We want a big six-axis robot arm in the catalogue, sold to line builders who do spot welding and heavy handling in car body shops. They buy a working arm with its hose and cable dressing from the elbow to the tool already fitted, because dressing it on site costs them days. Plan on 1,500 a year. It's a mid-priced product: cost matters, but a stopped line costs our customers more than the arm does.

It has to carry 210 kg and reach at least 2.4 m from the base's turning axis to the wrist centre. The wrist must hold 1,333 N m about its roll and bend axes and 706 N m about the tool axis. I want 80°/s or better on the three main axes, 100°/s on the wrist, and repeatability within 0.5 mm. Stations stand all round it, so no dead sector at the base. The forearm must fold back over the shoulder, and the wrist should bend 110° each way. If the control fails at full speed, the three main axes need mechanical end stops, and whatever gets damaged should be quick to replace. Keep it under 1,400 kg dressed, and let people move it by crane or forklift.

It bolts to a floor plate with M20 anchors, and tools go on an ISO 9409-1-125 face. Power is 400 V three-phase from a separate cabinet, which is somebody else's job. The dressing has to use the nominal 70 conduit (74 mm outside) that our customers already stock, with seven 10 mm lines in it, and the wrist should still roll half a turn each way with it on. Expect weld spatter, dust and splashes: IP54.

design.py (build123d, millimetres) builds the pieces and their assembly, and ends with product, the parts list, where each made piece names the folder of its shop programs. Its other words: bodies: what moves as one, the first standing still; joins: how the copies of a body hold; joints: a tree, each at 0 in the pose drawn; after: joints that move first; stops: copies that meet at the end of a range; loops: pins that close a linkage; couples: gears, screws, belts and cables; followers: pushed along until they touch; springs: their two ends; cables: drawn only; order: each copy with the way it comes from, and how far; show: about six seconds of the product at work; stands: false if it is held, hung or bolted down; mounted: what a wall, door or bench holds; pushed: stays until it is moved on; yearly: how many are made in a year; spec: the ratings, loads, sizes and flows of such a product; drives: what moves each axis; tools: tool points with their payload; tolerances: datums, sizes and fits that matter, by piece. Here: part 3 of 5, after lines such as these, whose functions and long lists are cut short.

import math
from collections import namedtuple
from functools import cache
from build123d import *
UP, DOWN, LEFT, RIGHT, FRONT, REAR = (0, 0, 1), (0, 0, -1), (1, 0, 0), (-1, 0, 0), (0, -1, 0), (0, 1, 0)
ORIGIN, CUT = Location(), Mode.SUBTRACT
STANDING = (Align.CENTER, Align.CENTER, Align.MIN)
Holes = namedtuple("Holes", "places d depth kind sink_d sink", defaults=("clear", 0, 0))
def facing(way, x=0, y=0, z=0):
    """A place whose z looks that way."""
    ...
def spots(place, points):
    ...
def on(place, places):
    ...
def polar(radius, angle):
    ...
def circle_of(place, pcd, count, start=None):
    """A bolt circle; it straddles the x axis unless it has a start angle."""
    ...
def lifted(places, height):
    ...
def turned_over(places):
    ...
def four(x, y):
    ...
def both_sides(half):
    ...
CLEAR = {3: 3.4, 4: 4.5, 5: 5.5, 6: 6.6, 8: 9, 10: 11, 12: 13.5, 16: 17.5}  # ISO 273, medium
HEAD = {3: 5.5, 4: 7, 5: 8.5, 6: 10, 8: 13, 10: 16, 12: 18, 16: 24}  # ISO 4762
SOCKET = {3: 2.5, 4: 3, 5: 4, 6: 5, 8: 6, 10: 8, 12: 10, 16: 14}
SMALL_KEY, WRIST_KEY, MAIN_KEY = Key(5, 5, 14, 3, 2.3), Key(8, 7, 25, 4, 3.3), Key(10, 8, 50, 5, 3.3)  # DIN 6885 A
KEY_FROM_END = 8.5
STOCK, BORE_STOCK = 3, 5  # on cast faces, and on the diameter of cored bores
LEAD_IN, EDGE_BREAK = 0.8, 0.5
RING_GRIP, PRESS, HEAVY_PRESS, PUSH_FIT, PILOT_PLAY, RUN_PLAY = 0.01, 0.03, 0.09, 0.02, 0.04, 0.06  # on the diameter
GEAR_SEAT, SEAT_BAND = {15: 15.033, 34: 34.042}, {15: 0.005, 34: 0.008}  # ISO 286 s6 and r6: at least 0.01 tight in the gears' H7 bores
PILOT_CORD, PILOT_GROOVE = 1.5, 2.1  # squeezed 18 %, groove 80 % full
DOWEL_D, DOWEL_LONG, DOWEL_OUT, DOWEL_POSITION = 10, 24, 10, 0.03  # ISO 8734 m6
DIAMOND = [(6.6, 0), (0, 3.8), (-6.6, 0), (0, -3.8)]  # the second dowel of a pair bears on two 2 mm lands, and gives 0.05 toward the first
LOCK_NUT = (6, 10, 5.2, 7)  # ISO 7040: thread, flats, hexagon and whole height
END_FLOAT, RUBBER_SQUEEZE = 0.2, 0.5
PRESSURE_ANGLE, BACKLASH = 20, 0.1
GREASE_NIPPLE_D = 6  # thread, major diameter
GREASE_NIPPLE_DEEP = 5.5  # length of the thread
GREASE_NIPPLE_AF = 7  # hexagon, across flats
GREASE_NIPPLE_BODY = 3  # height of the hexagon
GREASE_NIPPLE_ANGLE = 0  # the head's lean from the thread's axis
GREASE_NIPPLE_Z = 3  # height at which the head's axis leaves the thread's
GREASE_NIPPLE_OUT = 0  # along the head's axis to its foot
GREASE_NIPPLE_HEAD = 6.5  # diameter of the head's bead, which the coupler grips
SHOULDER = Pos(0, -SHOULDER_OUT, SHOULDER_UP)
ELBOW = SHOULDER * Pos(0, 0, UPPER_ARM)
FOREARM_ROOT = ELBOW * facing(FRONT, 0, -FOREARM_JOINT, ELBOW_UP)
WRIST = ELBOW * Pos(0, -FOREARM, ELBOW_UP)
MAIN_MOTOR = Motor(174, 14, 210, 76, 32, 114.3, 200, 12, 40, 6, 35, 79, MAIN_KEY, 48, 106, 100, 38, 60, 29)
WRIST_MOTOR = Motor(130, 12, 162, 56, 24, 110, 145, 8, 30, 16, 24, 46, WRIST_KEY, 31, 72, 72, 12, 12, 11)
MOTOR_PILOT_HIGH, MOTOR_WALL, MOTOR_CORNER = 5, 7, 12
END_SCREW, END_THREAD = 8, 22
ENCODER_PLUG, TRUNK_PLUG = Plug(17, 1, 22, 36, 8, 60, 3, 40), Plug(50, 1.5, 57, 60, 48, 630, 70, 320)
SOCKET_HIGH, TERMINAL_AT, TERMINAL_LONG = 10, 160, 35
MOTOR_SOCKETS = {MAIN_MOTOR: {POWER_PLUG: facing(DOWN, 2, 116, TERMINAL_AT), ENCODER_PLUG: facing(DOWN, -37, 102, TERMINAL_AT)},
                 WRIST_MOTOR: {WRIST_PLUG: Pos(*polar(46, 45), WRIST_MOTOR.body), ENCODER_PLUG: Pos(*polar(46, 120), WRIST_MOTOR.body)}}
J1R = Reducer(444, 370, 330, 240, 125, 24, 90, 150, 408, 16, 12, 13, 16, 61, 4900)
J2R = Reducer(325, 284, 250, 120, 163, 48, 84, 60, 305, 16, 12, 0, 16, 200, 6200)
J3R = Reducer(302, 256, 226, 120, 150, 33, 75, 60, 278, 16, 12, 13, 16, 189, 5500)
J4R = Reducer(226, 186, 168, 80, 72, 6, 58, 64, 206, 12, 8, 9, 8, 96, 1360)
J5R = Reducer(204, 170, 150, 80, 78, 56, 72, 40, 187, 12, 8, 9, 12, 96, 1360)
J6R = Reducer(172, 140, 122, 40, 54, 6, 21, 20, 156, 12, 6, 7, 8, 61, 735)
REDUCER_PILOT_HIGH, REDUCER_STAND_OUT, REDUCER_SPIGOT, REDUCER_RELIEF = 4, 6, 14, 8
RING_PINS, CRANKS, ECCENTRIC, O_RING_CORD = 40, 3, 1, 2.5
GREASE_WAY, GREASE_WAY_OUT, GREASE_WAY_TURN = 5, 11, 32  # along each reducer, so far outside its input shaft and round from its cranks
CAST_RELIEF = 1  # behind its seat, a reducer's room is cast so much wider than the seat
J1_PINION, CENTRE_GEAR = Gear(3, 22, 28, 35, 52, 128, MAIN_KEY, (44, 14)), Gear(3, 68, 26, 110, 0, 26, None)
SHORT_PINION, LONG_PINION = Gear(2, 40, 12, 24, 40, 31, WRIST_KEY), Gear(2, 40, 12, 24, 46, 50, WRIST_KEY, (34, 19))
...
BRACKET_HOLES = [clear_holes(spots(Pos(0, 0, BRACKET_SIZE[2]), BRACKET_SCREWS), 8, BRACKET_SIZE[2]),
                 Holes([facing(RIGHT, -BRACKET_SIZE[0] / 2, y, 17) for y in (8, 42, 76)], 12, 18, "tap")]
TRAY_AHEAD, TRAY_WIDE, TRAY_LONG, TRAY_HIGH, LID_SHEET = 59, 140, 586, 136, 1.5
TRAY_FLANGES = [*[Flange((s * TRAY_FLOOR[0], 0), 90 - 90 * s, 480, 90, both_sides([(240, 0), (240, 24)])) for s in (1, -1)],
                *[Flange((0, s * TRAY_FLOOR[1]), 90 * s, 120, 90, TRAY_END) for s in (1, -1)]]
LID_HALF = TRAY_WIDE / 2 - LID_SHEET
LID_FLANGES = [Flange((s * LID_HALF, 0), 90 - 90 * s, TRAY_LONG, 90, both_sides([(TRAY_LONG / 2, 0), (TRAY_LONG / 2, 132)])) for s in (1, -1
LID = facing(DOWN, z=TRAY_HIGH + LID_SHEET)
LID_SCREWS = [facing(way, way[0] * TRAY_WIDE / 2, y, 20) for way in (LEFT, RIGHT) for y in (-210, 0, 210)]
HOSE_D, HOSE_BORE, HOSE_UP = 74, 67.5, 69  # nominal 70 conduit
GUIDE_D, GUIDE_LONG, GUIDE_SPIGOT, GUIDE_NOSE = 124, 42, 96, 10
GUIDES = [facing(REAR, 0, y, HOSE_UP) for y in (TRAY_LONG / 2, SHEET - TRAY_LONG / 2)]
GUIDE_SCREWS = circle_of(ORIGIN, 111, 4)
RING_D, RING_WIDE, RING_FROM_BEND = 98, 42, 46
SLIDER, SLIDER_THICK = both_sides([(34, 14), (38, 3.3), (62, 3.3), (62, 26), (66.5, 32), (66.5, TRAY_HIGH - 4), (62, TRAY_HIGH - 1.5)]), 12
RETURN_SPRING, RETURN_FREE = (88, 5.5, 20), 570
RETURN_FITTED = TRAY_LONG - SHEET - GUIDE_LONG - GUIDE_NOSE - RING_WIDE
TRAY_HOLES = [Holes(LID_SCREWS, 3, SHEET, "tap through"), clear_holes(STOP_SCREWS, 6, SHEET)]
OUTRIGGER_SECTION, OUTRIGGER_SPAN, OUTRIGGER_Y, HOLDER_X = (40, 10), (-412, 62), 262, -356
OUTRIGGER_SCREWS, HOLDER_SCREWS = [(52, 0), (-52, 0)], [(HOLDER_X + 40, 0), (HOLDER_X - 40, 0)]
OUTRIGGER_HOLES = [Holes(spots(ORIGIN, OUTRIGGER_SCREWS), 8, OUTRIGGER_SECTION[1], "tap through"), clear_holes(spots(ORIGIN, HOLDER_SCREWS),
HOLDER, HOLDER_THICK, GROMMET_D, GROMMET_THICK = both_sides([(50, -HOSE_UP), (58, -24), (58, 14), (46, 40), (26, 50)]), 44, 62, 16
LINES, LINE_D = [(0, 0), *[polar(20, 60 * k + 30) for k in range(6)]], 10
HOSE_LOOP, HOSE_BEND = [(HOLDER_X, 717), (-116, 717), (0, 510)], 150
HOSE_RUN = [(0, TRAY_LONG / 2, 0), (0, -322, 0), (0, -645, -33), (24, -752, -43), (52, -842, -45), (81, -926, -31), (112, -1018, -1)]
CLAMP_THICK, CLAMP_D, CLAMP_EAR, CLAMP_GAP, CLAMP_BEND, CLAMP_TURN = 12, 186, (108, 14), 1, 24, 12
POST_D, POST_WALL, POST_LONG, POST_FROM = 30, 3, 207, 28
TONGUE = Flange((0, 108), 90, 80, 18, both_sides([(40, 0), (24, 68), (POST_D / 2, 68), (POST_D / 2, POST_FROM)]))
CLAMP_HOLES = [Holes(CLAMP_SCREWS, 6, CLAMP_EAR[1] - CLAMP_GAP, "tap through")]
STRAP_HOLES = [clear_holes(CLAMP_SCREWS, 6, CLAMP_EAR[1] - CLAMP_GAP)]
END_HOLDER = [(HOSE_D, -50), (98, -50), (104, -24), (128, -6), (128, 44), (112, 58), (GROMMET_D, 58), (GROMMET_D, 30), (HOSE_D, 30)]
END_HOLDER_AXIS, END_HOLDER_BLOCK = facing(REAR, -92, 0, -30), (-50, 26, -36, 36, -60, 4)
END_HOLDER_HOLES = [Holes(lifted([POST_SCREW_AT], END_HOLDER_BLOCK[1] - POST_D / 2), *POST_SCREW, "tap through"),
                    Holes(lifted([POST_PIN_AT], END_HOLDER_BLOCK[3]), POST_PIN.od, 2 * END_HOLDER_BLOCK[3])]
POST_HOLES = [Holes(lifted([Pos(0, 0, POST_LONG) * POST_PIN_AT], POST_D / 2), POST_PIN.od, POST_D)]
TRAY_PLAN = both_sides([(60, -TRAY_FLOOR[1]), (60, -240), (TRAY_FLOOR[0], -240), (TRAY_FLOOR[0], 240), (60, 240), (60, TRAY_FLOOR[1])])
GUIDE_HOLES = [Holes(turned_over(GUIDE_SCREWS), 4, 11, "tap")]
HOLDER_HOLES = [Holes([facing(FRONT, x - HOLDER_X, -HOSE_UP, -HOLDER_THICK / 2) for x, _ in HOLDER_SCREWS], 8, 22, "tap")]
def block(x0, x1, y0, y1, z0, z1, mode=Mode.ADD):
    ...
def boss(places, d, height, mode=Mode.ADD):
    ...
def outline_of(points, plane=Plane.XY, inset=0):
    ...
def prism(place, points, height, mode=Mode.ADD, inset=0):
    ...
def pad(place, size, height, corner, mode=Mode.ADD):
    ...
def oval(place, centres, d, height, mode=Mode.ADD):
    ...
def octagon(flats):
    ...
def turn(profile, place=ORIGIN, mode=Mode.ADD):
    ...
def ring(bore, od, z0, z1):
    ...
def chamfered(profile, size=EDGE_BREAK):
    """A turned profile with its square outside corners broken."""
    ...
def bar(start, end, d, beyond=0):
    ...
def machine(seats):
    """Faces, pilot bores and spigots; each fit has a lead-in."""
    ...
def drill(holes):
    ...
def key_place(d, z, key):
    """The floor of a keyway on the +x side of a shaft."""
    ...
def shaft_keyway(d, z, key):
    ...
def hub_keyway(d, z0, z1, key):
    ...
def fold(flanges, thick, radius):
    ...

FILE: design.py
@cache
def forearm_casting():
    foot, tip = [(FOREARM_ROOT.inverse() * ELBOW * Pos(*p)).position for p in STRUT[1:]]
    with BuildPart() as forearm:
        # the keel carries on the elbow's strut
        bar(tip, foot, STRUT_D, STRUT_D)
        with BuildSketch(Plane.XY) as root:
            with Locations((foot.X + 52, foot.Y - 8)):
                Rectangle(104, 22)
        with BuildSketch(Plane.XY.offset(tip.Z)) as end:
            with Locations((tip.X + 12, tip.Y)):
                Rectangle(24, 16)
        loft([root.sketch, end.sketch])
        block(*KEEL_FOOT)
        split(bisect_by=Plane.XY.offset(-STOCK))
        for z in TOP_PADS:
            boss([facing(FRONT, x, TOP_PAD_LEVEL, z) for x in (TOP_PAD_HALF, -TOP_PAD_HALF)], TOP_PAD_D, 28)
            block(-TOP_PAD_HALF, TOP_PAD_HALF, TUBE_BORE / 2, TOP_PAD_LEVEL - 2, z - 8, z + 8)
        with Locations(Rot(0, 0, SIDE_RIB_ANGLE)):
            block(*SIDE_RIB)
        boss(ORIGIN, TUBE_BORE + 4, FOREARM_LONG, CUT)
        turn(FOREARM_BODY)
        boss(turned_over(J4_PORTS), *PORT_BOSS)
    return forearm.part


def make_forearm():
    with BuildPart() as forearm:
        add(forearm_casting())
        machine([*FOREARM_SEATS, ROOT_GROOVE])
        drill(FOREARM_HOLES)
    return forearm.part


@cache
def wrist_body_casting():
    with BuildPart() as body:
        turn(NECK, facing(REAR))
        turn(BARREL, facing(LEFT) * Rot(0, 0, 180))
        block(*BARREL_PAD)
        boss(turned_over([NECK_PORT, WRIST_INLET]), 32, 24)
        boss(facing(REAR), NECK_BEARING.od - BORE_STOCK, NECK_LONG + STOCK, CUT)
        boss(YOKE_SEAT * facing(DOWN, z=-YOKE_BEARING.width - 4), J5R.pilot - BORE_STOCK + 1, BARREL_D, CUT)
        boss(facing(LEFT), YOKE_BEARING.od - BORE_STOCK, BARREL_D, CUT)
    return body.part


def make_wrist_body():
    with BuildPart() as body:
        add(wrist_body_casting())
        machine(WRIST_SEATS)
        turn(ring(SCREW_FACE.cored, SCREW_FACE.size, 0, SCREW_FACE.height), SCREW_FACE.place, CUT)
        drill(WRIST_HOLES)
    return body.part


@cache
def wrist_head_casting():
    with BuildPart() as head:
        prism(facing(FRONT, 0, HEAD_BLOCK_Y[0]), HEAD_BLOCK, HEAD_BLOCK_Y[0] - HEAD_BLOCK_Y[1])
        for box in (HEAD_CHEEK, *HEAD_RIBS):
            block(*box)
        boss(facing(RIGHT), J5R.body + 6, 110, CUT)
        turn(HEAD_RING, facing(RIGHT))
        turn(HEAD_NOSE, facing(FRONT))
        # left arm of the yoke: the case of the J6 spur gears
        turn(MITRE_BOSS, CROSS_AXES[1])
        boss(facing(FRONT, 0, -CROSS_CENTRES - MITRE_BOSS[0][1]), 62, 12)
        boss(CROSS_AXES[0] * Pos(0, 0, BARREL_LEFT + 2), CARTRIDGE_FLANGE + 6, 10)
        oval(SIDE_COVER * Pos(0, 0, SIDE_CASE_X - SIDE_RIM), CROSS_CENTRES, SIDE_CASE_D, SIDE_RIM - SIDE_CASE_X + STOCK)
        oval(SIDE_COVER * Pos(0, 0, SIDE_FLOOR + STOCK - SIDE_RIM), CROSS_CENTRES, SIDE_ROOM_D, SIDE_RIM, CUT)
        boss(lifted(CROSS_AXES, MITRE_ROOM[-1][1]), YOKE_BEARING.bore - BORE_STOCK, SIDE_RIM, CUT)
        # rooms of the mitre pair and the J6 reducer
        for place in (CROSS_AXES[1], facing(FRONT, 0, -CROSS_CENTRES) * Rot(0, 0, 180)):
            turn(MITRE_ROOM, place, CUT)
        boss(J6_FACE * Pos(0, 0, -J6R.length - 2), J6R.body - BORE_STOCK, J6R.length, CUT)
        turn(ring(0, J6R.body + CAST_RELIEF, -J6R.length - 2, -J6R.foot - REDUCER_SPIGOT), J6_FACE, CUT)
    return head.part


def make_wrist_head():
    with BuildPart() as head:
        add(wrist_head_casting())
        machine(HEAD_SEATS)
        drill(HEAD_HOLES)
    return head.part


def make_tool_flange():
    with BuildPart() as flange:
        turn(chamfered(TOOL))
        turn(ring(TOOL_GROOVE[0], TOOL_D + 2, *TOOL_GROOVE[1:]), mode=CUT)
        drill(TOOL_HOLES + TOOL_MARK)
    return flange.part


# ================================================================ covers
def make_hub_cover():
    with BuildPart() as cover:
        boss(ORIGIN, HUB_COVER_D, COVER_THICK)
        boss(HUB_COVER_SCREWS, CLEAR[6], COVER_THICK, CUT)
    return cover.part


def make_flange_cover():
    with BuildPart() as cover:
        boss(ORIGIN, TOOL_COVER_D, COVER_THICK)
        drill(TOOL_COVER_HOLES)
    return cover.part


def make_gear_cover():
    with BuildPart() as cover:
        oval(ORIGIN, CROSS_CENTRES, SIDE_CASE_D, COVER_THICK)
        boss(spots(ORIGIN, SIDE_COVER_SCREWS), CLEAR[4], COVER_THICK, CUT)
    return cover.part


def make_gear_cover_gasket():
    with BuildPart() as gasket:
        oval(ORIGIN, CROSS_CENTRES, SIDE_CASE_D, GASKET_THICK)
        oval(ORIGIN, CROSS_CENTRES, SIDE_ROOM_D, GASKET_THICK, CUT)
        boss(spots(ORIGIN, SIDE_COVER_SCREWS), CLEAR[4], GASKET_THICK, CUT)
    return gasket.part


def wrist_cap_casting():
    with BuildPart() as cap:
        turn(CAP_PROFILE)
        turn(ring(J5R.body - BORE_STOCK, J5R.od, -STOCK, 2))
        turn(ring(J5R.body - BORE_STOCK, J5R.body + 2, 0, 8))
    return cap.part


def make_wrist_cap():
    with BuildPart() as cap:
        turn(CAP_PROFILE)
        drill(CAP_HOLES)
    return cap.part


def collar_sector(profile):
    """Half a turn of the profile, with draft on the two joint faces."""
    with BuildPart() as half:
        turn(profile, Rot(0, 0, 180))
        split(bisect_by=Plane(Pos(0.2, 0, 0) * Rot(0, 1, 0) * facing(LEFT)))
    return half.part


def make_collar_half():
    with BuildPart() as half:
        add(collar_sector(COLLAR_OUT + COLLAR_IN))
        boss(spots(ORIGIN, COLLAR_SCREWS), CLEAR[4], COVER_THICK, CUT)
    return half.part


def make_mark_plate():
    with BuildPart() as plate:
        pad(ORIGIN, MARK_PLATE_SIZE, COVER_THICK, 2)
        drill(MARK_PLATE_HOLES)
    return plate.part


def make_connector_panel():
    with BuildPart() as panel:
        pad(ORIGIN, (BOX_WIDE, BOX_TOP - BOX_LOW), PANEL_THICK, PANEL_CORNER)
        for c in (POWER_CONNECTOR, SIGNAL_CONNECTOR):
            pad(Pos(*c.at), c.cut, PANEL_THICK, 2, CUT)
        pad(Pos(*BATTERY_AT), (BATTERY_CUT, BATTERY_CUT), PANEL_THICK, 4, CUT)
        boss(spots(ORIGIN, PANEL_SCREWS), CLEAR[6], PANEL_THICK, CUT)
        drill(PANEL_HOLES)
    return panel.part


def make_panel_gasket():
    with BuildPart() as gasket:
        pad(ORIGIN, (BOX_WIDE, BOX_TOP - BOX_LOW), PANEL_FOAM, PANEL_CORNER)
        pad(ORIGIN, (BOX_WIDE - 2 * BOX_WALL, BOX_TOP - BOX_LOW - 2 * BOX_WALL), PANEL_FOAM, PANEL_CORNER, CUT)
        boss(spots(ORIGIN, PANEL_SCREWS), PANEL_PAD[0] + 1, PANEL_FOAM, CUT)
    return gasket.part


def make_cable_grip():  # slit with a knife from each hole to the edge to take the leads
    left, right, _, _, low, high = CABLE_WAY
    with BuildPart() as grip:
        pad(Pos((left + right) / 2, (low + high) / 2), (right - left + 2 * GRIP_OVERSIZE, high - low + 2 * GRIP_OVERSIZE), GRIP_THICK, 2)
        drill(GRIP_HOLES)
    return grip.part


def make_side_plate():
    with BuildPart() as plate:
        pad(ORIGIN, SIDE_PLATE_SIZE, PANEL_THICK, 3)
        boss(spots(ORIGIN, SIDE_PLATE_SCREWS), CLEAR[6], PANEL_THICK, CUT)
    return plate.part


def make_battery_board():
    with BuildPart() as board:
        prism(ORIGIN, four(BOARD_SIZE[0] / 2, BOARD_SIZE[1] / 2), BOARD_THICK)
        boss(spots(ORIGIN, BOARD_SCREWS), BOARD_HOLE, BOARD_THICK, CUT)
    return board.part


def make_cable_pipe():
    with BuildPart() as pipe:
        turn(chamfered(PIPE))
    return pipe.part


def make_harness_hood():
    with BuildPart() as hood:
        prism(ORIGIN, HOOD_PLAN, HOOD_SHEET)
        fold(HOOD_FLANGES, HOOD_SHEET, HOOD_BEND)
        boss(spots(HOOD.inverse() * ELBOW * HOOD_FACE, HOOD_SCREWS), CLEAR[6], HOOD_SHEET, CUT)
        drill(HOOD_HOLES)
    return hood.part


# ================================================================ gears and shafts
def half_tooth(module, teeth, radius):
    """Half the angle that an involute tooth takes up at that radius, in degrees."""
    pitch, pressure = module * teeth / 2, math.radians(PRESSURE_ANGLE)
    there = math.acos(min(1, pitch * math.cos(pressure) / radius))
    return math.degrees((math.pi * module / 2 - BACKLASH) / (2 * pitch) + math.tan(pressure) - pressure - math.tan(there) + there)


def gear_bore(g):
    """H7; the J4 wheel shares its seat with a bearing, and has its grip in the bore (P7)."""
    return g.bore - (PRESS if g is J4_WHEEL else 0)


def gear_blank(g):
    """The turned profile: teeth from z = 0, then the hub."""
    tip, bore = g.module * (g.teeth + 2), gear_bore(g)
    outside = [(tip, 0), (tip, g.width)] + ([(g.hub, g.width), (g.hub, g.length)] if g.hub else [])
    if g.mouth:
        d, depth = g.mouth
        return [(d, 0), *outside, (bore, g.length), (bore, depth), (d, depth)]
    return [(bore, 0), *outside, (bore, g.length)]


def spur_gear(g, holes=()):
    pitch, step = g.module * g.teeth / 2, 360 / g.teeth
    root, over = pitch - 1.25 * g.module, pitch + 1.1 * g.module
    start = max(root + 0.2 * g.module, pitch * math.cos(math.radians(PRESSURE_ANGLE)))
    flank = [(r, step / 2 - half_tooth(g.module, g.teeth, r)) for r in (start, (start + over) / 2, over)]
    foot, tip = flank[0][1], flank[2][1]
    with BuildSketch() as gap:
        with BuildLine():
            for side in (-1, 1):
                ThreePointArc(*[polar(r, side * a) for r, a in flank])
            Line(polar(over, -tip), polar(over, tip))
            Polyline(polar(start, -foot), polar(root, -foot), polar(root, foot), polar(start, foot))
        make_face()
    with BuildPart() as gear:
        turn(chamfered(gear_blank(g)))
        with BuildSketch():
            with PolarLocations(0, g.teeth, step / 2):
                add(gap.sketch)
        extrude(amount=g.width, dir=UP, mode=CUT)
        if g.key:
            hub_keyway(g.bore, 0, g.length, g.key)
        drill(holes)
    return gear.part


def make_j1_pinion():
    return spur_gear(J1_PINION)


def make_centre_gear():
    return spur_gear(CENTRE_GEAR, CENTRE_GEAR_HOLES)


def make_short_pinion():
    return spur_gear(SHORT_PINION)


def make_long_pinion():
    return spur_gear(LONG_PINION)


def make_j4_wheel():
    return spur_gear(J4_WHEEL, WHEEL_HOLES)


def make_j5_wheel():
    return spur_gear(J5_WHEEL, WHEEL_HOLES)


def make_j6_wheel():
    return spur_gear(J6_WHEEL, WHEEL_HOLES)


def make_head_gear():
    return spur_gear(HEAD_GEAR, HEAD_GEAR_HOLES)


def stepped(bore, *steps):
    """A shaft's profile from z = 0; each step is a diameter and where it ends."""
    starts = [0] + [end for _, end in steps]
    return [(bore, 0), *[(d, z) for (d, end), start in zip(steps, starts) for z in (start, end)], (bore, starts[-1])]


def shaft_profile(name):
    seat = GEAR_SEAT[(BEND_MITRE if name == "J5" else ROLL_MITRE).bore]
    if name == "cross":
        ends = (CROSS_SHOULDER, *CROSS_COLLAR, CARTRIDGE_END, CARTRIDGE_END + HEAD_GEAR.length)
        return stepped(0, *zip((seat, CROSS_BEARING.bore, CROSS_COLLAR_D, CROSS_BEARING.bore, seat), [z - ROLL_MITRE.nose for z in ends]))
    length = SHAFT_LONG[name]
    if name == "J6":
        return stepped(0, (seat, J6_SHOULDERS[0]), (NEEDLE.bore, J6_SHOULDERS[1]), (seat, length))
    (d, bore), (rear, front) = {"J4": (ROOT_BEARING.bore, J4_SHAFT_BORE), "J5": (NECK_BEARING.bore, J5_SHAFT_BORE)}[name], TUBE_SEATS[name]
    mouth, steps = LEAD_IN, [(d, rear), (d + TUBE_OVERSIZE, length - front), (d, length)]
    if name == "J5":
        mouth, steps = LEAD_IN + (NEEDLE.od - bore) / 2, [(seat, J5_GEAR_SEATS[0]), *steps[:2], (d, length - J5_GEAR_SEATS[1]), (seat, length)]
    return stepped(bore + 2 * mouth, *steps) + [(bore, length - mouth), (bore, mouth)]


def with_lead_ins(profile):
    """A shaft's profile with both ends chamfered."""
    d, length = profile[1][0], max(z for _, z in profile)
    ends = {(d, 0): [(d - 2 * LEAD_IN, 0), (d, LEAD_IN)], (d, length): [(d, length - LEAD_IN), (d - 2 * LEAD_IN, length)]}
    return [point for corner in profile for point in ends.get(corner, [corner])]


def keyed_shaft(name, holes=()):
    profile = shaft_profile(name)
    d, length = profile[1][0], max(z for _, z in profile)
    with BuildPart() as shaft:
        turn(chamfered(profile, CROSS_CHAMFER) if name == "cross" else with_lead_ins(profile))
        for z in (KEY_FROM_END, length - KEY_FROM_END):
            shaft_keyway(round(d), z, SMALL_KEY)
        drill(holes)
    return shaft.part


def make_j4_shaft():
    return keyed_shaft("J4")


def make_j5_shaft():
    return keyed_shaft("J5", J5_SHAFT_HOLES)

def make_j6_shaft():
    return keyed_shaft("J6")


def make_cross_shaft():
    return keyed_shaft("cross")


def make_bearing_cartridge():
    with BuildPart() as cartridge:
        turn(chamfered(CARTRIDGE))
        drill(CARTRIDGE_HOLES)
    return cartridge.part


def spacer_profile(length):
    return chamfered(ring(SPACER_BORE, SPACER_D, 0, length))


def make_bearing_spacer():
    with BuildPart() as spacer:
        turn(spacer_profile(SPACER_LONG))
    return spacer.part


def make_mitre_spacer():
    with BuildPart() as spacer:
        turn(spacer_profile(MITRE_SPACER_LONG))
    return spacer.part


# ================================================================ balancer
@cache
def balancer_drum_casting():
    with BuildPart() as drum:
        prism(Pos(0, 0, DRUM_FRONT - DRUM_FLANGE), octagon(DRUM_OCTAGON), DRUM_FLANGE + STOCK)
        boss(turned_over([DRUM_BOSS]), DRUM_BOSS_D, DRUM_FLANGE)
        boss(facing(LEFT, -TRUNNION_HALF - STOCK), TRUNNION_BOSS, 2 * (TRUNNION_HALF + STOCK))
        boss(Pos(0, 0, DRUM_REAR), DRUM_BORE + 10, 2 * DRUM_FRONT, CUT)
        turn(DRUM, Rot(0, 0, -90))
        boss(facing(LEFT, -DRUM_D), TRUNNION_BUSH.od - BORE_STOCK, 2 * DRUM_D, CUT)
    return drum.part


def make_balancer_drum():
    with BuildPart() as drum:
        add(balancer_drum_casting())
        machine(DRUM_SEATS)
        drill(DRUM_HOLES)
    return drum.part


@cache
def balancer_end_plate_casting():
    with BuildPart() as plate:
        prism(Pos(0, 0, -STOCK), octagon(DRUM_OCTAGON), END_PLATE + 2 * STOCK)
        boss(facing(DOWN), DRUM_BORE + 2 * BORE_STOCK, END_SPIGOT + STOCK)
        boss(Pos(0, 0, -END_PLATE), SLEEVE_D - BORE_STOCK, 3 * END_PLATE, CUT)
    return plate.part


def make_balancer_end_plate():
    with BuildPart() as plate:
        add(balancer_end_plate_casting())
        machine(END_PLATE_SEATS)
        drill(END_PLATE_HOLES)
    return plate.part


def make_balancer_cover():
    with BuildPart() as cover:
        boss(ORIGIN, HATCH_D, COVER_THICK)
        boss([ORIGIN, *HATCH_SCREWS], CLEAR[6], COVER_THICK, CUT)  # the middle hole lets the drum breathe
    return cover.part


def make_balancer_rod():
    with BuildPart() as rod:
        turn(chamfered(ROD, 1.5))
        drill(ROD_HOLES)
    return rod.part


def make_spring_disc():
    with BuildPart() as disc:
        turn(chamfered(DISC))
    return disc.part


def make_guide_sleeve():
    with BuildPart() as sleeve:
        turn(chamfered(SLEEVE))
        turn(ring(0, *SLEEVE_GROOVE), mode=CUT)
        drill(SLEEVE_HOLES)
    return sleeve.part


def make_rod_eye():
    with BuildPart() as eye:
        boss(ORIGIN, EYE_D, EYE_THICK)
        block(0, EYE_SHANK, -EYE_D / 2, EYE_D / 2, 0, EYE_THICK)
        machine(EYE_SEATS)
        drill(EYE_HOLES)
    return eye.part


def make_pivot_pin():
    with BuildPart() as pin:
        turn(chamfered(PIVOT_PIN))
        turn(ring(PIVOT_GROOVE[0], EAR_D, *PIVOT_GROOVE[1:]), mode=CUT)
        drill(PIVOT_PIN_PORTS)
    return pin.part


def make_eye_pin():
    with BuildPart() as pin:
        turn(chamfered(EYE_PIN))
        drill(EYE_PIN_HOLES)
    return pin.part


def coil_spring(size, fitted):
    outside, wire, _ = size
    with BuildPart() as spring:
        turn(ring(outside - 2 * wire, outside, 0, fitted))
    return spring.part


def make_outer_spring():
    return coil_spring(OUTER_SPRING, SPRING_FITTED)


def make_middle_spring():  # wound the other way from its neighbours
    return coil_spring(MIDDLE_SPRING, SPRING_FITTED)


def make_inner_spring():
    return coil_spring(INNER_SPRING, SPRING_FITTED)


# ================================================================ dress pack
def make_return_spring():
    return coil_spring(RETURN_SPRING, RETURN_FITTED)


def make_box_bracket():
    with BuildPart() as bracket:
        with Locations((0, BRACKET_BACK)):
            Box(*BRACKET_SIZE, align=STANDING)
        drill(BRACKET_HOLES)
    return bracket.part


def make_retractor_tray():
    with BuildPart() as tray:
        prism(ORIGIN, TRAY_PLAN, SHEET)
        fold(TRAY_FLANGES, SHEET, SHEET_BEND)
        boss(spots(Pos(0, TRAY_AHEAD), BRACKET_SCREWS) + spots(Pos(0, OUTRIGGER_Y), OUTRIGGER_SCREWS), CLEAR[8], SHEET, CUT)
        for wall in lifted(GUIDES, -SHEET):
            boss(wall, GUIDE_SPIGOT + 1, SHEET, CUT)
            boss([wall * p for p in GUIDE_SCREWS], CLEAR[4], SHEET, CUT)
        drill(TRAY_HOLES)
    return tray.part


def make_retractor_lid():
    with BuildPart() as lid:
        prism(ORIGIN, four(LID_HALF, TRAY_LONG / 2), LID_SHEET)
        fold(LID_FLANGES, LID_SHEET, LID_SHEET)
        boss([LID.inverse() * p for p in LID_SCREWS], 4, LID_SHEET, CUT)
    return lid.part


def make_outrigger():
    wide, thick = OUTRIGGER_SECTION
    with BuildPart() as outrigger:
        block(*OUTRIGGER_SPAN, -wide / 2, wide / 2, -thick, 0)
        drill(OUTRIGGER_HOLES)
    return outrigger.part


def clamp_half():
    """Half a ring round the tool flange, with an ear on each side."""
    boss(ORIGIN, CLAMP_D, CLAMP_THICK)
    prism(ORIGIN, four(*CLAMP_EAR), CLAMP_THICK)
    boss(ORIGIN, TOOL_GROOVE[0], CLAMP_THICK, CUT)
    split(bisect_by=Plane(facing(REAR, 0, CLAMP_GAP)))


def make_flange_clamp():
    with BuildPart() as clamp:
        prism(ORIGIN, both_sides([(66, 60), (TONGUE.width / 2, TONGUE.at[1])]), CLAMP_THICK)
        clamp_half()
        fold([TONGUE], CLAMP_THICK, CLAMP_BEND)
        drill(CLAMP_HOLES)
    return clamp.part


def make_clamp_strap():
    with BuildPart() as strap:
        clamp_half()
        drill(STRAP_HOLES)
    return strap.part


def make_hose_post():
    with BuildPart() as post:
        turn(ring(POST_D - 2 * POST_WALL, POST_D, 0, POST_LONG))
        drill(POST_HOLES)
    return post.part


# ================================================================ bought: dress pack fittings
def conduit(corners):
    # One length, drawn as a loop and a run; where it pays out and flexes it is under "cables"
    with BuildPart() as hose:
        with BuildLine() as path:
            FilletPolyline(*corners, radius=HOSE_BEND)
        with BuildSketch(Plane(facing(REAR, *corners[0]))):
            Circle(HOSE_D / 2)
            Circle(HOSE_BORE / 2, mode=CUT)
        sweep(path=path.wire())
    return hose.part


def make_conduit_loop():
    return conduit([(HOLDER_X, OUTRIGGER_Y - HOLDER_THICK / 2 + GROMMET_THICK + 4), *HOSE_LOOP, HOSE_RUN[0][:2]])


def make_conduit_run():
    return conduit(HOSE_RUN)


def make_spring_slider():
    with BuildPart() as slider:
        prism(facing(REAR, z=-HOSE_UP), SLIDER, SLIDER_THICK)
        boss(facing(REAR), RING_D, RING_WIDE)
        boss(facing(REAR), HOSE_D, RING_WIDE, CUT)
    return slider.part


def make_wear_ring_half():
    with BuildPart() as wear_ring:
        turn(ring(HOSE_D, RING_D, -RING_WIDE / 2, RING_WIDE / 2))
        fillet(wear_ring.edges().filter_by(GeomType.CIRCLE).group_by(SortBy.RADIUS)[-1], 4)
        split(bisect_by=Plane(facing(REAR)))
    return wear_ring.part


def make_hose_guide():
    with BuildPart() as guide:
        turn(chamfered([(HOSE_D + 1, -GUIDE_NOSE), (GUIDE_SPIGOT, -GUIDE_NOSE), (GUIDE_SPIGOT, 0), (GUIDE_D, 0), (GUIDE_D, GUIDE_LONG), (HOSE_D + 1, GUIDE_LONG)], 2))
        drill(GUIDE_HOLES)
    return guide.part


def make_rear_holder():
    with BuildPart() as holder:
        prism(Pos(0, 0, -HOLDER_THICK), HOLDER, HOLDER_THICK)
        boss(facing(DOWN), GROMMET_D, HOLDER_THICK, CUT)
        boss(facing(DOWN, z=-GROMMET_THICK - 4), HOSE_D, HOLDER_THICK, CUT)
        turn(ring(82, 90, -2, 0), mode=CUT)
        drill(HOLDER_HOLES)
    return holder.part


def make_end_holder():
    with BuildPart() as holder:
        block(*END_HOLDER_BLOCK)
        fillet(holder.edges().filter_by(Axis.Z), 8)
        turn(END_HOLDER, END_HOLDER_AXIS)
        boss([END_HOLDER_AXIS * facing(REAR, x, 50, 10) for x in (-14, 14)], 16, 22)  # the ball socket's latch
        boss(facing(DOWN), POST_D, POST_LONG, CUT)
        drill(END_HOLDER_HOLES)
    return holder.part


def make_grommet():
    with BuildPart() as grommet:
        boss(ORIGIN, GROMMET_D + 3 * RUBBER_SQUEEZE, GROMMET_THICK)
        boss(spots(ORIGIN, LINES), LINE_D - RUBBER_SQUEEZE, GROMMET_THICK, CUT)
    return grommet.part


def make_line_coupling():
    with BuildPart() as coupling:
        turn([(5, 0), (LINE_D, 0), (LINE_D, GROMMET_THICK), (12, GROMMET_THICK), (12, 62), (8, 62), (8, 82), (5, 82)])
    return coupling.part


# ================================================================ bought: servomotors, face on z = 0, shaft down
def motor_stations(m):
    """Where the stator, the brake and the rear shield begin, and the bearings' outside diameter."""
    return m.flange + 18, m.flange + m.stack + 38, m.body - 14, m.journal + 25


def make_motor_frame(m):
    _, _, shield, bearing = motor_stations(m)
    half = m.square / 2
    with BuildPart() as frame:
        prism(ORIGIN, octagon(m.square), m.body)
        chamfer(frame.edges().group_by(Axis.Z)[-1], 4)
        prism(ORIGIN, both_sides([(half - MOTOR_CORNER, -half), (half, MOTOR_CORNER - half), (half, half - MOTOR_CORNER), (half - MOTOR_CORNER, half)]), m.flange)
        turn(chamfered(ring(0, m.pilot - PILOT_PLAY, -MOTOR_PILOT_HIGH, 2)))
        for plug, socket in MOTOR_SOCKETS[m].items():
            if m is MAIN_MOTOR:  # its sockets stand on the far flat
                oval(Pos(socket.position) * Pos(0, -10) * Rot(0, 0, 90), 20, plug.thread + 4, TERMINAL_LONG)
            boss(socket, plug.thread, SOCKET_HIGH)
        boss(Pos(0, 0, m.flange), m.square - 2 * MOTOR_WALL, shield - m.flange, CUT)
        boss([Pos(0, 0, m.flange - 10), Pos(0, 0, shield)], bearing, 10, CUT)
        boss(Pos(0, 0, -MOTOR_PILOT_HIGH), m.journal + 1, 2 * m.body, CUT)
        boss(circle_of(ORIGIN, m.pcd, 4), CLEAR[m.screw], m.flange, CUT)
    return frame.part


def make_motor_stator(m):
    start, outside = motor_stations(m)[0], m.square - 2 * MOTOR_WALL
    with BuildPart() as stator:
        turn(ring(m.gap + 1, outside, start, start + m.stack))
        with Locations((0, 0, start - 14)):
            with PolarLocations((m.gap + outside) / 4 - 2, 12):  # the coils' heads
                Box((outside - m.gap) / 3, m.gap / 4.5, m.stack + 28, align=STANDING)
    return stator.part


def shaft_end_holes(m):
    return [Holes([facing(DOWN, z=-m.reach)], END_SCREW, END_THREAD, "tap")]


def make_motor_rotor(m):
    start, brake, shield, _ = motor_stations(m)
    shaft, core = m.shaft - PUSH_FIT, m.journal + 6
    with BuildPart() as rotor:
        turn(chamfered([(0, -m.reach), (shaft, -m.reach), (shaft, -m.shoulder), (m.journal, -m.shoulder), (m.journal, m.flange), (core, m.flange), (core, shield),
                        (m.journal, shield), (m.journal, m.body - 2), (10, m.body - 2), (10, m.body + 10), (0, m.body + 10)]))
        drill(shaft_end_holes(m))
        boss(Pos(0, 0, start), m.gap - 1, m.stack)  # magnets
        boss(Pos(0, 0, brake + 5), m.gap, 4)  # brake disc
        shaft_keyway(m.shaft, -m.key_at, m.key)
    return rotor.part


def make_motor_bearing(m):
    with BuildPart() as bearing:
        turn(chamfered(ring(m.journal + PILOT_PLAY, motor_stations(m)[3], 0, 10)))
    return bearing.part


def make_motor_brake(m):
    _, start, shield, _ = motor_stations(m)
    with BuildPart() as brake:
        turn(ring(m.shaft + 30, m.square - 2 * MOTOR_WALL - 8, start, shield))
        boss(Pos(0, 0, start + 4.8), m.gap + 4, 4.4, CUT)  # drawn released
    return brake.part


def make_motor_encoder(m):
    with BuildPart() as encoder:
        boss(Pos(0, 0, m.body), m.cap - 12, m.cap_high - 8)
        boss(Pos(0, 0, m.body), 10.2, 11, CUT)
    return encoder.part


def make_motor_cap(m):
    with BuildPart() as cap:
        prism(Pos(0, 0, m.body), octagon(m.cap), m.cap_high)
        prism(Pos(0, 0, m.body), octagon(m.cap - 6), m.cap_high - 3, CUT)
    return cap.part


# ================================================================ bought: two-stage cycloidal reducers, output face on z = 0
def reducer_inside(r):
    """A tenth of the length, the pin circle, the pins' diameter, the discs' diameter, the cranks' radius and their journals."""
    step, pin = r.length / 10, r.hub / 30
    disc = r.hub - step - pin - 2 * ECCENTRIC - 0.6
    return step, r.hub - step, pin, disc, (r.shaft + disc) / 4, round(0.09 * r.hub)


def case_holes(r):
    places = turned_over(case_circle(r, ORIGIN, r.foot)) if r is J5R else case_circle(r, ORIGIN, r.top)
    holes = [clear_holes(places, r.screw, r.foot - r.top, r.sink)]
    if r is J4R:
        holes.append(Holes([p for a in (0, 180) for p in spots(Pos(0, 0, -r.top) * Rot(0, 0, a), COLLAR_SCREWS)], 4, 9, "tap"))
        holes.append(Holes(spots(MARK_PLATE, MARK_PLATE_SCREWS), 3, 6, "tap"))
    if r is J5R:
        holes.append(Holes([J5_FACE.inverse() * CAP * p for p in CAP_SCREWS], 4, 9, "tap"))
        holes.append(Holes([J5_OUTLET], 6, 27, "port"))
    if r in (J3R, J6R):
        holes.append(marks(facing(LEFT, r.od / 2, 0, -r.top - 6)))
    return holes


def carrier_holes(r):
    if r is J5R:
        return [clear_holes(turned_over(output_circle(r, Pos(0, 0, 1 - r.length))), r.out_screw, r.length - 1, r.out_screw + 1)]
    inlet = [Holes(grease_ways(r, REDUCER_PILOT_HIGH)[:1], 6, 14, "port")] if r in (J2R, J3R) else []
    return [Holes(output_circle(r, ORIGIN), r.out_screw, max(r.length // 5, 15.5), "tap through"), *inlet]


def make_reducer_case(r):
    step, circle, pin, *_ = reducer_inside(r)
    body, spigot = r.body - PILOT_PLAY, min(r.foot + REDUCER_SPIGOT, r.length)
    with BuildPart() as case:
        turn(ring(0, r.body - REDUCER_RELIEF, -r.length, -r.foot))
        turn(chamfered(ring(0, body, -spigot, -REDUCER_STAND_OUT)))
        turn(chamfered(ring(0, r.od, -r.foot, -r.top), 1))
        if r is J4R:  # two grooves round the grey collar
            for z in (-20, -44):
                turn(ring(r.od - 4, r.od + 2, z - 4, z), mode=CUT)
            pad(MARK_PLATE, [side + 6 for side in MARK_PLATE_SIZE], COVER_THICK, 1, CUT)
        turn(ring(r.body - 1.6 * O_RING_CORD, r.body + 1, o_ring_level(r) - 0.7 * O_RING_CORD, o_ring_level(r) + 0.7 * O_RING_CORD), mode=CUT)
        turn([(0, 0), (r.hub + 8, 0), (r.hub + 8, -REDUCER_STAND_OUT - 4), (r.hub + 1, -REDUCER_STAND_OUT - 4), (r.hub + 1, -3 * step), (circle, -3 * step),
              (circle, -7.5 * step), (r.hub + 1, -7.5 * step), (r.hub + 1, -r.length), (0, -r.length)], mode=CUT)
        boss(circle_of(Pos(0, 0, -7.4 * step), circle, RING_PINS), pin, 4.3 * step)
        drill(case_holes(r))
    return case.part


def o_ring_level(r):
    return 8 - r.top if r is J5R else -r.foot - 8


def posts(r, z, height, grown=0, mode=Mode.ADD):
    radius, half, width = post_size(r)
    for k in range(CRANKS):
        oval(Rot(0, 0, 60 + 120 * k) * Pos(radius, 0, z) * Rot(0, 0, 90), 2 * half, width + grown, height, mode)


def crank_places(r):
    return circle_of(ORIGIN, 2 * reducer_inside(r)[4], CRANKS, 0)


def make_reducer_carrier(r):
    step, *_, journal = reducer_inside(r)
    race = r.hub - 1.6 * step
    with BuildPart() as carrier:
        turn(chamfered([(0, -3 * step), (race, -3 * step), (race, -2.2 * step), (r.hub, -2.2 * step), (r.hub, 0), (pilot_size(r), 0),
                        (pilot_size(r), REDUCER_PILOT_HIGH), (0, REDUCER_PILOT_HIGH)]))
        turn([(0, 1 - r.length), (r.hub - 2, 1 - r.length), (r.hub - 2, -8.3 * step), (race, -8.3 * step), (race, -7.5 * step), (0, -7.5 * step)])
        posts(r, -7.5 * step, 4.5 * step)
        boss(Pos(0, 0, -r.length), r.shaft + RUN_PLAY, 2 * r.length, CUT)
        boss(lifted(crank_places(r), -9 * step), journal, 7.5 * step, CUT)
        if r is J5R:  # room for the mitre gear's hub
            boss(Pos(0, 0, BARREL_HALF - BEND_MITRE.back - 1), BEND_MITRE.hub + 4, 20, CUT)
        if r is J6R:
            boss(facing(DOWN, z=J6_APEX + CROSS_SHOULDER + 1), ROLL_MITRE.hub + 4, 20, CUT)
        if r in (J5R, J6R):
            boss(turned_over(dowel_places(r, ORIGIN)), DOWEL_D, DOWEL_OUT + 0.5, CUT)
        # one grease way is open at the output and the other two at the rear, so the grease has to cross between the discs
        boss(grease_ways(r, -r.length)[1:], GREASE_WAY, r.length / 2, CUT)
        if r not in (J4R, J6R):
            boss(grease_ways(r, -r.length / 2)[0], GREASE_WAY, r.length, CUT)
        drill(carrier_holes(r))
    return carrier.part


def make_reducer_bearing(r):
    step = reducer_inside(r)[0]
    with BuildPart() as bearing:
        turn(chamfered(ring(r.hub - 1.6 * step + RUN_PLAY, r.hub + 1, 0, 0.8 * step)))
    return bearing.part


def make_reducer_seal(r):
    with BuildPart() as seal:
        turn(ring(r.hub - 2 * RUBBER_SQUEEZE, r.hub + 8, -REDUCER_STAND_OUT - 4, -REDUCER_STAND_OUT))
    return seal.part


def make_reducer_disc(r):  # the lobes are drawn clear of the pins and ride with the carrier
    step, _, pin, d, _, journal = reducer_inside(r)
    with BuildPart() as disc:
        turn(ring(r.shaft + 10, d, 0, 1.5 * step))
        boss(circle_of(ORIGIN, d + pin / 2, RING_PINS - 1), 1.6 * pin, 1.5 * step, CUT)
        boss(crank_places(r), journal + 6, 1.5 * step, CUT)
        boss(grease_ways(r), GREASE_WAY + ECCENTRIC, 1.5 * step, CUT)
        posts(r, 0, 1.5 * step, 2 * ECCENTRIC + 1, CUT)
    return disc.part


def make_reducer_crank(r):
    step, _, _, _, radius, journal = reducer_inside(r)
    with BuildPart() as crank:
        boss(Pos(0, 0, -9 * step), journal, 7.5 * step)
        boss([Pos(ECCENTRIC, 0, -4.5 * step), Pos(-ECCENTRIC, 0, -7.5 * step)], journal + 6, 1.5 * step)
        boss(Pos(0, 0, -5.9 * step), 2 * radius - r.shaft - 4.6, 1.3 * step)  # the planet, at its pitch circle
    return crank.part


def make_reducer_input(r):
    step = reducer_inside(r)[0]
    with BuildPart() as shaft:
        boss(Pos(0, 0, 0.1 - 7.5 * step), r.shaft + 4, 4.5 * step - 0.2)  # the sun, at its pitch circle
        if r is J1R:  # a hollow sleeve that takes the centre gear
            boss(Pos(0, 0, 5 - r.length), r.shaft, r.length - 5 + GEAR_LIFT)
            turn(chamfered(ring(0, CENTRE_GEAR.bore - PILOT_PLAY, 0, GEAR_LIFT + 8)))
            boss(Pos(0, 0, -r.length), PIPE_COLLAR + 4, 2 * r.length, CUT)
            drill(J1_INPUT_HOLES)
        elif r in (J2R, J3R):  # a keyed socket for the motor's shaft
            face = J2_FACE.position.X - J2_MOTOR.position.X if r is J2R else J3_FACE.position.X - J3_MOTOR.position.X
            floor, end = MAIN_MOTOR.reach + 2 - face, INPUT_FROM_MOTOR - face
            turn(chamfered(ring(0, r.shaft, end, -10), 1))
            boss(Pos(0, 0, end), MAIN_MOTOR.shaft, floor - end, CUT)
            hub_keyway(MAIN_MOTOR.shaft, end, floor, MAIN_KEY)
        elif r is J4R:  # hollow, with a keyed socket for the outer shaft
            boss(Pos(0, 0, -r.length), r.shaft, r.length - 4)
            boss(Pos(0, 0, -r.length), J4_SHAFT_BORE, r.length, CUT)
            boss(Pos(0, 0, -r.length), J4_WHEEL.bore + PILOT_PLAY, J4_SOCKET, CUT)
            hub_keyway(J4_WHEEL.bore, -r.length, J4_SOCKET - r.length, SMALL_KEY)
        elif r is J5R:  # a keyed stub with a shoulder for the mitre gear
            seat, shoulder, end = GEAR_SEAT[BEND_MITRE.bore], BARREL_HALF - BEND_MITRE.back, J5_KEY_AT + KEY_FROM_END
            turn(chamfered([(0, 4 - r.length), (r.shaft, 4 - r.length), (r.shaft, shoulder), (seat, shoulder), (seat, end), (0, end)]))
            shaft_keyway(BEND_MITRE.bore, J5_KEY_AT, SMALL_KEY)
        else:
            seat, shoulder, end = GEAR_SEAT[ROLL_MITRE.bore], J6_APEX + CROSS_SHOULDER, J6_APEX + ROLL_MITRE.nose
            turn(chamfered([(0, end), (seat, end), (seat, shoulder), (r.shaft, shoulder), (r.shaft, -6), (0, -6)]))
            shaft_keyway(ROLL_MITRE.bore, J6_KEY_AT, SMALL_KEY)
    return shaft.part


def make_o_ring(r):
    with BuildPart() as o_ring:
        Torus((r.body - 0.6 * O_RING_CORD) / 2, O_RING_CORD / 2)
    return o_ring.part


def make_pilot_o_ring(d):
    """It lies in the corner between a pilot, its flange and the bore's lead-in."""
    inset = PILOT_GROOVE * (1 - math.sqrt(0.5))
    with BuildPart() as o_ring:
        with Locations((0, 0, -inset)):
            Torus(d / 2 + inset, PILOT_CORD / 2)
    return o_ring.part


def make_sealing_cap(r):
    with BuildPart() as cap:
        turn(chamfered(ring(0, r.shaft + 2 * RUBBER_SQUEEZE, 0, CAP_THICK)))
        boss(ORIGIN, r.shaft - 4, CAP_THICK - 2, CUT)
    return cap.part

# ================================================================ bought: standard parts
def make_mitre_gear(g):
    """Straight teeth on a 45 degree cone whose apex is the origin."""
    heel = g.module * g.teeth / math.sqrt(2)
    toe, virtual = 1 - g.face / heel, g.teeth * math.sqrt(2)
    flank = [polar(heel + h * g.module, half_tooth(g.module, virtual, heel + h * g.module) - 0.05) for h in (-1.5, -0.5, 0.25, 0.95)]
    tooth = [(x - heel, -y) for x, y in flank] + [(x - heel, y) for x, y in reversed(flank)]
    root_d, root_z = (heel - 1.25 * g.module) * math.sqrt(2), (heel + 1.25 * g.module) / math.sqrt(2)
    with BuildPart() as one:
        loft([outline_of([(x * k, y * k) for x, y in tooth], Plane(Rot(0, 45, 0) * Pos(0, 0, heel * k))) for k in (toe + 0.01, 0.99)])
    with BuildPart() as gear:
        turn([(g.bore, g.nose), (root_d * toe - 3, g.nose), (root_d * toe, root_z * toe), (root_d, root_z), (root_d - 6, root_z + 3),
              (g.hub, root_z + 3), (g.hub, g.back), (g.bore, g.back)])
        with PolarLocations(0, g.teeth):
            add(one.part)
        hub_keyway(g.bore, 0, g.back, SMALL_KEY)
    return gear.part


def bearing_ring(b, inner):
    middle, ball = (b.bore + b.od) / 2, 0.27 * (b.od - b.bore)
    bore = b.bore - (0 if b in (WHEEL_BEARING, YOKE_BEARING) else RING_GRIP)  # the grip of a k5 seat is drawn in the ring
    with BuildPart() as race:
        turn(chamfered(ring(bore, middle - 0.6 * ball, 0, b.width) if inner else ring(middle + 0.6 * ball, b.od, 0, b.width), 0.3))
        with Locations((0, 0, b.width / 2)):  # the balls, drawn as one ring, and their track
            Torus(middle / 2, ball / 2 + (0 if inner else 0.03), mode=Mode.ADD if inner else CUT)
    return race.part


def make_inner_ring(b):
    return bearing_ring(b, True)


def make_outer_ring(b):
    return bearing_ring(b, False)


def make_bush(b, play=0, grip=0):
    with BuildPart() as bush:
        turn(ring(b.bore + play, b.od + grip, 0, b.width))
    return bush.part


def make_lip_seal(b):
    room = b.od - b.bore
    with BuildPart() as seal:
        turn([(b.bore + room * a, b.width * h) for a, h in ((0.25, 0), (1, 0), (1, 1), (0.75, 1), (0.75, 0.3), (0.4, 0.3), (0.3, 0.95), (0, 0.72))])
    return seal.part


def make_key(k):
    with BuildPart() as key:
        oval(ORIGIN, k.length - k.width, k.width, k.height)
    return key.part


@cache
def make_screw(d, length):
    with BuildPart() as screw:
        turn([(0, -length), (d, -length), (d, 0), (HEAD[d], 0), (HEAD[d], 0.9 * d), (HEAD[d] - 0.2 * d, d), (0, d)])
        with BuildSketch(Plane.XY.offset(d)):
            RegularPolygon(SOCKET[d] / 2, 6, major_radius=False)
        extrude(amount=-0.55 * d, mode=CUT)
    return screw.part


def make_rod_nut():
    with BuildPart() as nut:
        with BuildSketch():
            RegularPolygon(NUT_FLATS / 2, 6, major_radius=False)
            Circle(ROD_THREAD / 2, mode=CUT)
        extrude(amount=NUT_HIGH)
    return nut.part


def make_lock_nut():
    d, flats, hexagon, high = LOCK_NUT
    with BuildPart() as nut:
        with BuildSketch():
            RegularPolygon(flats / 2, 6, major_radius=False)
        extrude(amount=hexagon)
        boss(ORIGIN, flats - 1, high)
        boss(ORIGIN, d, high, CUT)
    return nut.part


def make_dowel(d, length):
    with BuildPart() as dowel:
        turn(chamfered(ring(0, d + RING_GRIP, 0, length), 1))  # m6
    return dowel.part


def make_stop_pin():
    with BuildPart() as pin:
        add(make_dowel(*STOP_PIN))
        drill([Holes([facing(DOWN)], 8, 12, "tap")])
    return pin.part


def make_diamond_dowel():
    with BuildPart() as dowel:
        add(make_dowel(DOWEL_D, DOWEL_LONG))
        turn(ring(DOWEL_D - PUSH_FIT, 2 * DOWEL_D, 0, DOWEL_OUT), mode=CUT)
        with BuildSketch():
            Circle(DOWEL_D)
            Polygon(*DIAMOND, mode=CUT)
        extrude(amount=DOWEL_OUT, mode=CUT)
    return dowel.part


def make_root_circlip():
    with BuildPart() as circlip:
        turn(ring(ROOT_CLIP.bore, ROOT_CLIP.od, 0, ROOT_CLIP.width))
        block(0, ROOT_CLIP.od, -10, 10, 0, ROOT_CLIP.width, CUT)
    return circlip.part


def make_grease_nipple():  # DIN 71412 A, M6
    lean = math.radians(GREASE_NIPPLE_ANGLE)
    along = (math.sin(lean), 0, math.cos(lean))
    with BuildPart() as nipple:
        Cylinder(GREASE_NIPPLE_D / 2, GREASE_NIPPLE_DEEP, align=(Align.CENTER, Align.CENTER, Align.MAX))
        chamfer(nipple.edges().group_by(Axis.Z)[0], 0.6)
        with BuildSketch():
            RegularPolygon(GREASE_NIPPLE_AF / 2, 6, major_radius=False, rotation=30)  # a flat faces +x
        extrude(amount=GREASE_NIPPLE_BODY)
        with BuildSketch(Plane(origin=(0, 0, GREASE_NIPPLE_Z), x_dir=(along[2], 0, -along[0]), z_dir=(0, -1, 0))):  # half the head
            f = GREASE_NIPPLE_OUT
            Polygon((0, 0), (3, 0), (3, f), (2.45, f + 1.4), (2.45, f + 2.8), (GREASE_NIPPLE_HEAD / 2, f + 3.8), (GREASE_NIPPLE_HEAD / 2, f + 4.9), (1.6, f + 7.5), (0, f + 7.5), align=None)
        revolve(axis=Axis((0, 0, GREASE_NIPPLE_Z), along))
        with Locations(Plane(origin=(0, 0, GREASE_NIPPLE_Z), x_dir=(along[2], 0, -along[0]), z_dir=along).offset(GREASE_NIPPLE_OUT + 7.5)):
            Cylinder(1, 1, mode=Mode.SUBTRACT)
            with Locations((0, 0, -0.9)):
                Sphere(0.9)  # the ball that closes it
        with Locations((0, 0, -GREASE_NIPPLE_DEEP)):
            Cylinder(1.25, GREASE_NIPPLE_DEEP + GREASE_NIPPLE_Z, align=(Align.CENTER, Align.CENTER, Align.MIN), mode=Mode.SUBTRACT)
    return nipple.part


def make_countersunk_screw(d, length):  # ISO 10642
    head = COUNTERSUNK_HEAD * d
    with BuildPart() as screw:
        turn([(0, -length), (d, -length), (d, (d - head) / 2), (head, 0), (0, 0)])
        with BuildSketch():
            RegularPolygon(d / 3, 6, major_radius=False)
        extrude(amount=-0.4 * d, mode=CUT)
    return screw.part


def make_set_screw(d, length):  # ISO 4026
    with BuildPart() as screw:
        boss(facing(DOWN), d, length)
        with BuildSketch():
            RegularPolygon(d / 4, 6, major_radius=False)
        extrude(amount=-0.6 * d, mode=CUT)
    return screw.part


def make_plug(p):
    with BuildPart() as plug:
        turn([(p.thread, 0), (p.d, 0), (p.d, 16), (p.d - 3, 18), (p.d - 3, p.long - 4), (p.d - 8, p.long), (0, p.long), (0, SOCKET_HIGH + 1), (p.thread, SOCKET_HIGH + 1)])
    return plug.part


def make_connector(c):
    wide, high = c.cut
    with BuildPart() as connector:
        pad(ORIGIN, c.flange, FITTING_FLANGE, 4)
        pad(ORIGIN, (wide + 7, high + 7), 29, 5)
        pad(facing(DOWN), (wide - 2, high - 2), 18, 2)
        pad(Pos(0, 0, 12), (wide - 2, high - 2), 20, 2, CUT)
        with Locations((0, 0, 12)):
            with GridLocations(wide / (c.pins[0] + 1), high / (c.pins[1] + 1), *c.pins):
                Box(2.5, 2.5, 12, align=STANDING)
        boss(spots(ORIGIN, c.screws), CLEAR[c.screw], FITTING_FLANGE, CUT)
    return connector.part


def make_earth_lug():
    with BuildPart() as lug:
        boss(ORIGIN, TOOTHED_WASHER.od, LUG_THICK)
        block(0, LUG_LONG, -2.5, 2.5, 0, LUG_THICK)
        boss(facing(RIGHT, LUG_LONG, 0, LUG_BARREL / 2 + 0.2), LUG_BARREL, LUG_BARREL)
        boss(ORIGIN, TOOTHED_WASHER.bore, LUG_THICK, CUT)
    return lug.part


def make_battery_box():
    with BuildPart() as box:
        pad(ORIGIN, (BATTERY_FLANGE, BATTERY_FLANGE), FITTING_FLANGE, 5)
        pad(facing(DOWN), (BATTERY_CUT - 1, BATTERY_CUT - 1), BATTERY_DEEP, 6)
        boss(spots(Pos(0, 0, FITTING_FLANGE - CELL_LONG), CELL_AT), CELL_D + 0.4, CELL_LONG, CUT)
        boss(spots(ORIGIN, BATTERY_SCREWS), CLEAR[4], FITTING_FLANGE, CUT)
        drill(BATTERY_HOLES)
    return box.part


def make_battery_lid():
    with BuildPart() as lid:
        prism(ORIGIN, octagon(BATTERY_FLANGE), 4)
        boss(spots(ORIGIN, BATTERY_LID_SCREWS), CLEAR[4], 4, CUT)
    return lid.part


def make_cell():
    with BuildPart() as cell:
        boss(ORIGIN, CELL_D, CELL_LONG - 1.5)
        boss(ORIGIN, 9, CELL_LONG)
    return cell.part


def make_standoff():
    with BuildPart() as standoff:
        turn(ring(3, STANDOFF_D, 0, STANDOFF_HIGH))
    return standoff.part


def make_harness_sleeve():
    with BuildPart() as sleeve:
        turn(chamfered(ring(HARNESS_D, HARNESS_WAY + 3 * RUBBER_SQUEEZE, *SLEEVE_SPAN), 1.5))
    return sleeve.part


def make_harness_saddle():
    long, axis = SADDLE_FOOT[1], facing(REAR, 0, -SADDLE_FOOT[1] / 2, SADDLE_UP)
    with BuildPart() as saddle:
        pad(ORIGIN, SADDLE_FOOT[:2], SADDLE_FOOT[2], 6)
        prism(ORIGIN, four(HARNESS_D / 2, long / 2), SADDLE_UP)
        boss(axis, SADDLE_D, long)
        boss(axis, HARNESS_D, long, CUT)
        boss(spots(ORIGIN, SADDLE_SCREWS), CLEAR[6], SADDLE_FOOT[2], CUT)
    return saddle.part


def make_lead_clamp():
    wide, long, high = LEAD_CLAMP_SIZE
    with BuildPart() as clamp:
        pad(ORIGIN, (wide, long), high, 4)
        for place, (d, _, _) in zip(CLAMPED_LEADS, BASE_LEADS):
            boss(place * Pos(0, 0, -long / 2), d - RUBBER_SQUEEZE, long, CUT)
        boss(spots(ORIGIN, LEAD_CLAMP_SCREWS), CLEAR[6], high, CUT)
    return clamp.part


def make_harness_junction():
    with BuildPart() as junction:
        boss(SIDE_SOCKET, TRUNK_PLUG.thread, SOCKET_HIGH)
        pad(ORIGIN, JUNCTION_SIZE[:2], JUNCTION_SIZE[2], 6)
        pad(ORIGIN, JUNCTION_FOOT[:2], JUNCTION_FOOT[2], 6)
        boss(spots(ORIGIN, JUNCTION_SCREWS), CLEAR[6], JUNCTION_FOOT[2], CUT)
    return junction.part


# ================================================================ where the pieces lie
def in_mesh(driver, driver_teeth, follower, follower_teeth, contact):
    """The turn of the follower about its axis that sets a gap against the driver's tooth."""
    angles, ways = [], []
    for place in (driver, follower):
        there = Plane(place).to_local_coords(contact.position)
        angles.append(math.degrees(math.atan2(there.Y, there.X)))
        ways.append(Plane(place).z_dir.cross(contact.position - place.position))
    phase = math.copysign(1, ways[0].dot(ways[1])) * angles[0] * driver_teeth / 360 + 0.5
    return Rot(0, 0, angles[1] - phase * 360 / follower_teeth)


def spur_mesh(driver, wheel, follower, pinion):
    return follower * in_mesh(driver, wheel.teeth, follower, pinion.teeth, Pos((driver.position + follower.position) / 2))


def bolts(r, place, body):
    h = case_holes(r)[0] if body == "case" else carrier_holes(r)[0]
    return heads(place, h)


def heads(place, holes):
    return [place * p for p in lifted(holes.places, -holes.sink)]


OVER = Rot(180, 0, 0)
REDUCERS = {"J1": (J1R, J1_FACE), "J2": (J2R, SHOULDER * J2_FACE), "J3": (J3R, ELBOW * J3_FACE),
            "J4": (J4R, FOREARM_ROOT * J4_FACE), "J5": (J5R, WRIST * J5_FACE), "J6": (J6R, WRIST * J6_FACE)}
SHAFT_LINE = ELBOW * GEAR_CASE
MAINS, SMALLS = [J1_MOTOR, J2_MOTOR, ELBOW * J3_MOTOR], on(ELBOW, WRIST_MOTORS)
MAIN_ROTORS = [spur_mesh(J1_FACE, CENTRE_GEAR, J1_MOTOR, J1_PINION), *MAINS[1:]]
SMALL_ROTORS = [spur_mesh(SHAFT_LINE, J4_WHEEL, p, SHORT_PINION) for p in SMALLS]
J1_PINION_AT = MAIN_ROTORS[0] * Pos(0, 0, -MAIN_MOTOR.shoulder - J1_PINION.length)
SMALL_SHOULDERS = lifted(SMALL_ROTORS, -WRIST_MOTOR.shoulder)
J1_WASHER, SMALL_WASHERS = J1_PINION_AT * facing(DOWN, z=J1_PINION.mouth[1]), turned_over(lifted(SMALL_SHOULDERS, -SHORT_PINION.length))
SHAFTS = {axis: SHAFT_LINE * Pos(0, 0, start) for axis, (start, _) in SHAFT_SPANS.items()}
APEX = WRIST * facing(FRONT)
BEND_TURN = in_mesh(APEX, BEND_MITRE.teeth, WRIST * CROSS_AXES[0], BEND_MITRE.teeth, WRIST * Pos(-1, 1))
CROSS_TURN = in_mesh(APEX, ROLL_MITRE.teeth, WRIST * CROSS_AXES[0], ROLL_MITRE.teeth, WRIST * Pos(1, 1))  # the head gears mesh at the same turn
CROSS_1, CROSS_2 = [WRIST * axis * CROSS_TURN for axis in CROSS_AXES]
ROLL_TURN = in_mesh(CROSS_2, ROLL_MITRE.teeth, APEX, ROLL_MITRE.teeth, WRIST * Pos(1, -CROSS_CENTRES - 1))
INPUT_TURNS = {"J1": ORIGIN, "J2": Rot(0, 0, 90), "J3": Rot(0, 0, 90), "J4": ORIGIN, "J5": BEND_TURN, "J6": ROLL_TURN}
CROSS_SHAFTS = lifted([CROSS_1, CROSS_2], ROLL_MITRE.nose)
SMALL_KEYS = [*[SHAFTS[a] * key_place(g.bore, z, SMALL_KEY) for a, g in zip(SHAFTS, (J4_WHEEL, J5_WHEEL, J6_WHEEL)) for z in (KEY_FROM_END, SHAFT_LONG[a] - KEY_FROM_END)],
              *[p * key_place(HEAD_GEAR.bore, z, SMALL_KEY) for p in CROSS_SHAFTS for z in (KEY_FROM_END, CROSS_LONG - KEY_FROM_END)],
              WRIST * J5_FACE * BEND_TURN * key_place(BEND_MITRE.bore, J5_KEY_AT, SMALL_KEY), WRIST * J6_FACE * ROLL_TURN * key_place(ROLL_MITRE.bore, J6_KEY_AT, SMALL_KEY)]
NECK_FLOOR = WRIST * NECK_FACE * Pos(0, 0, -NECK_SEAT)
DOWELS, DIAMOND_DOWELS = zip(*[lifted(dowel_places(*REDUCERS[axis]), -DOWEL_OUT) for axis in ("J5", "J6")])
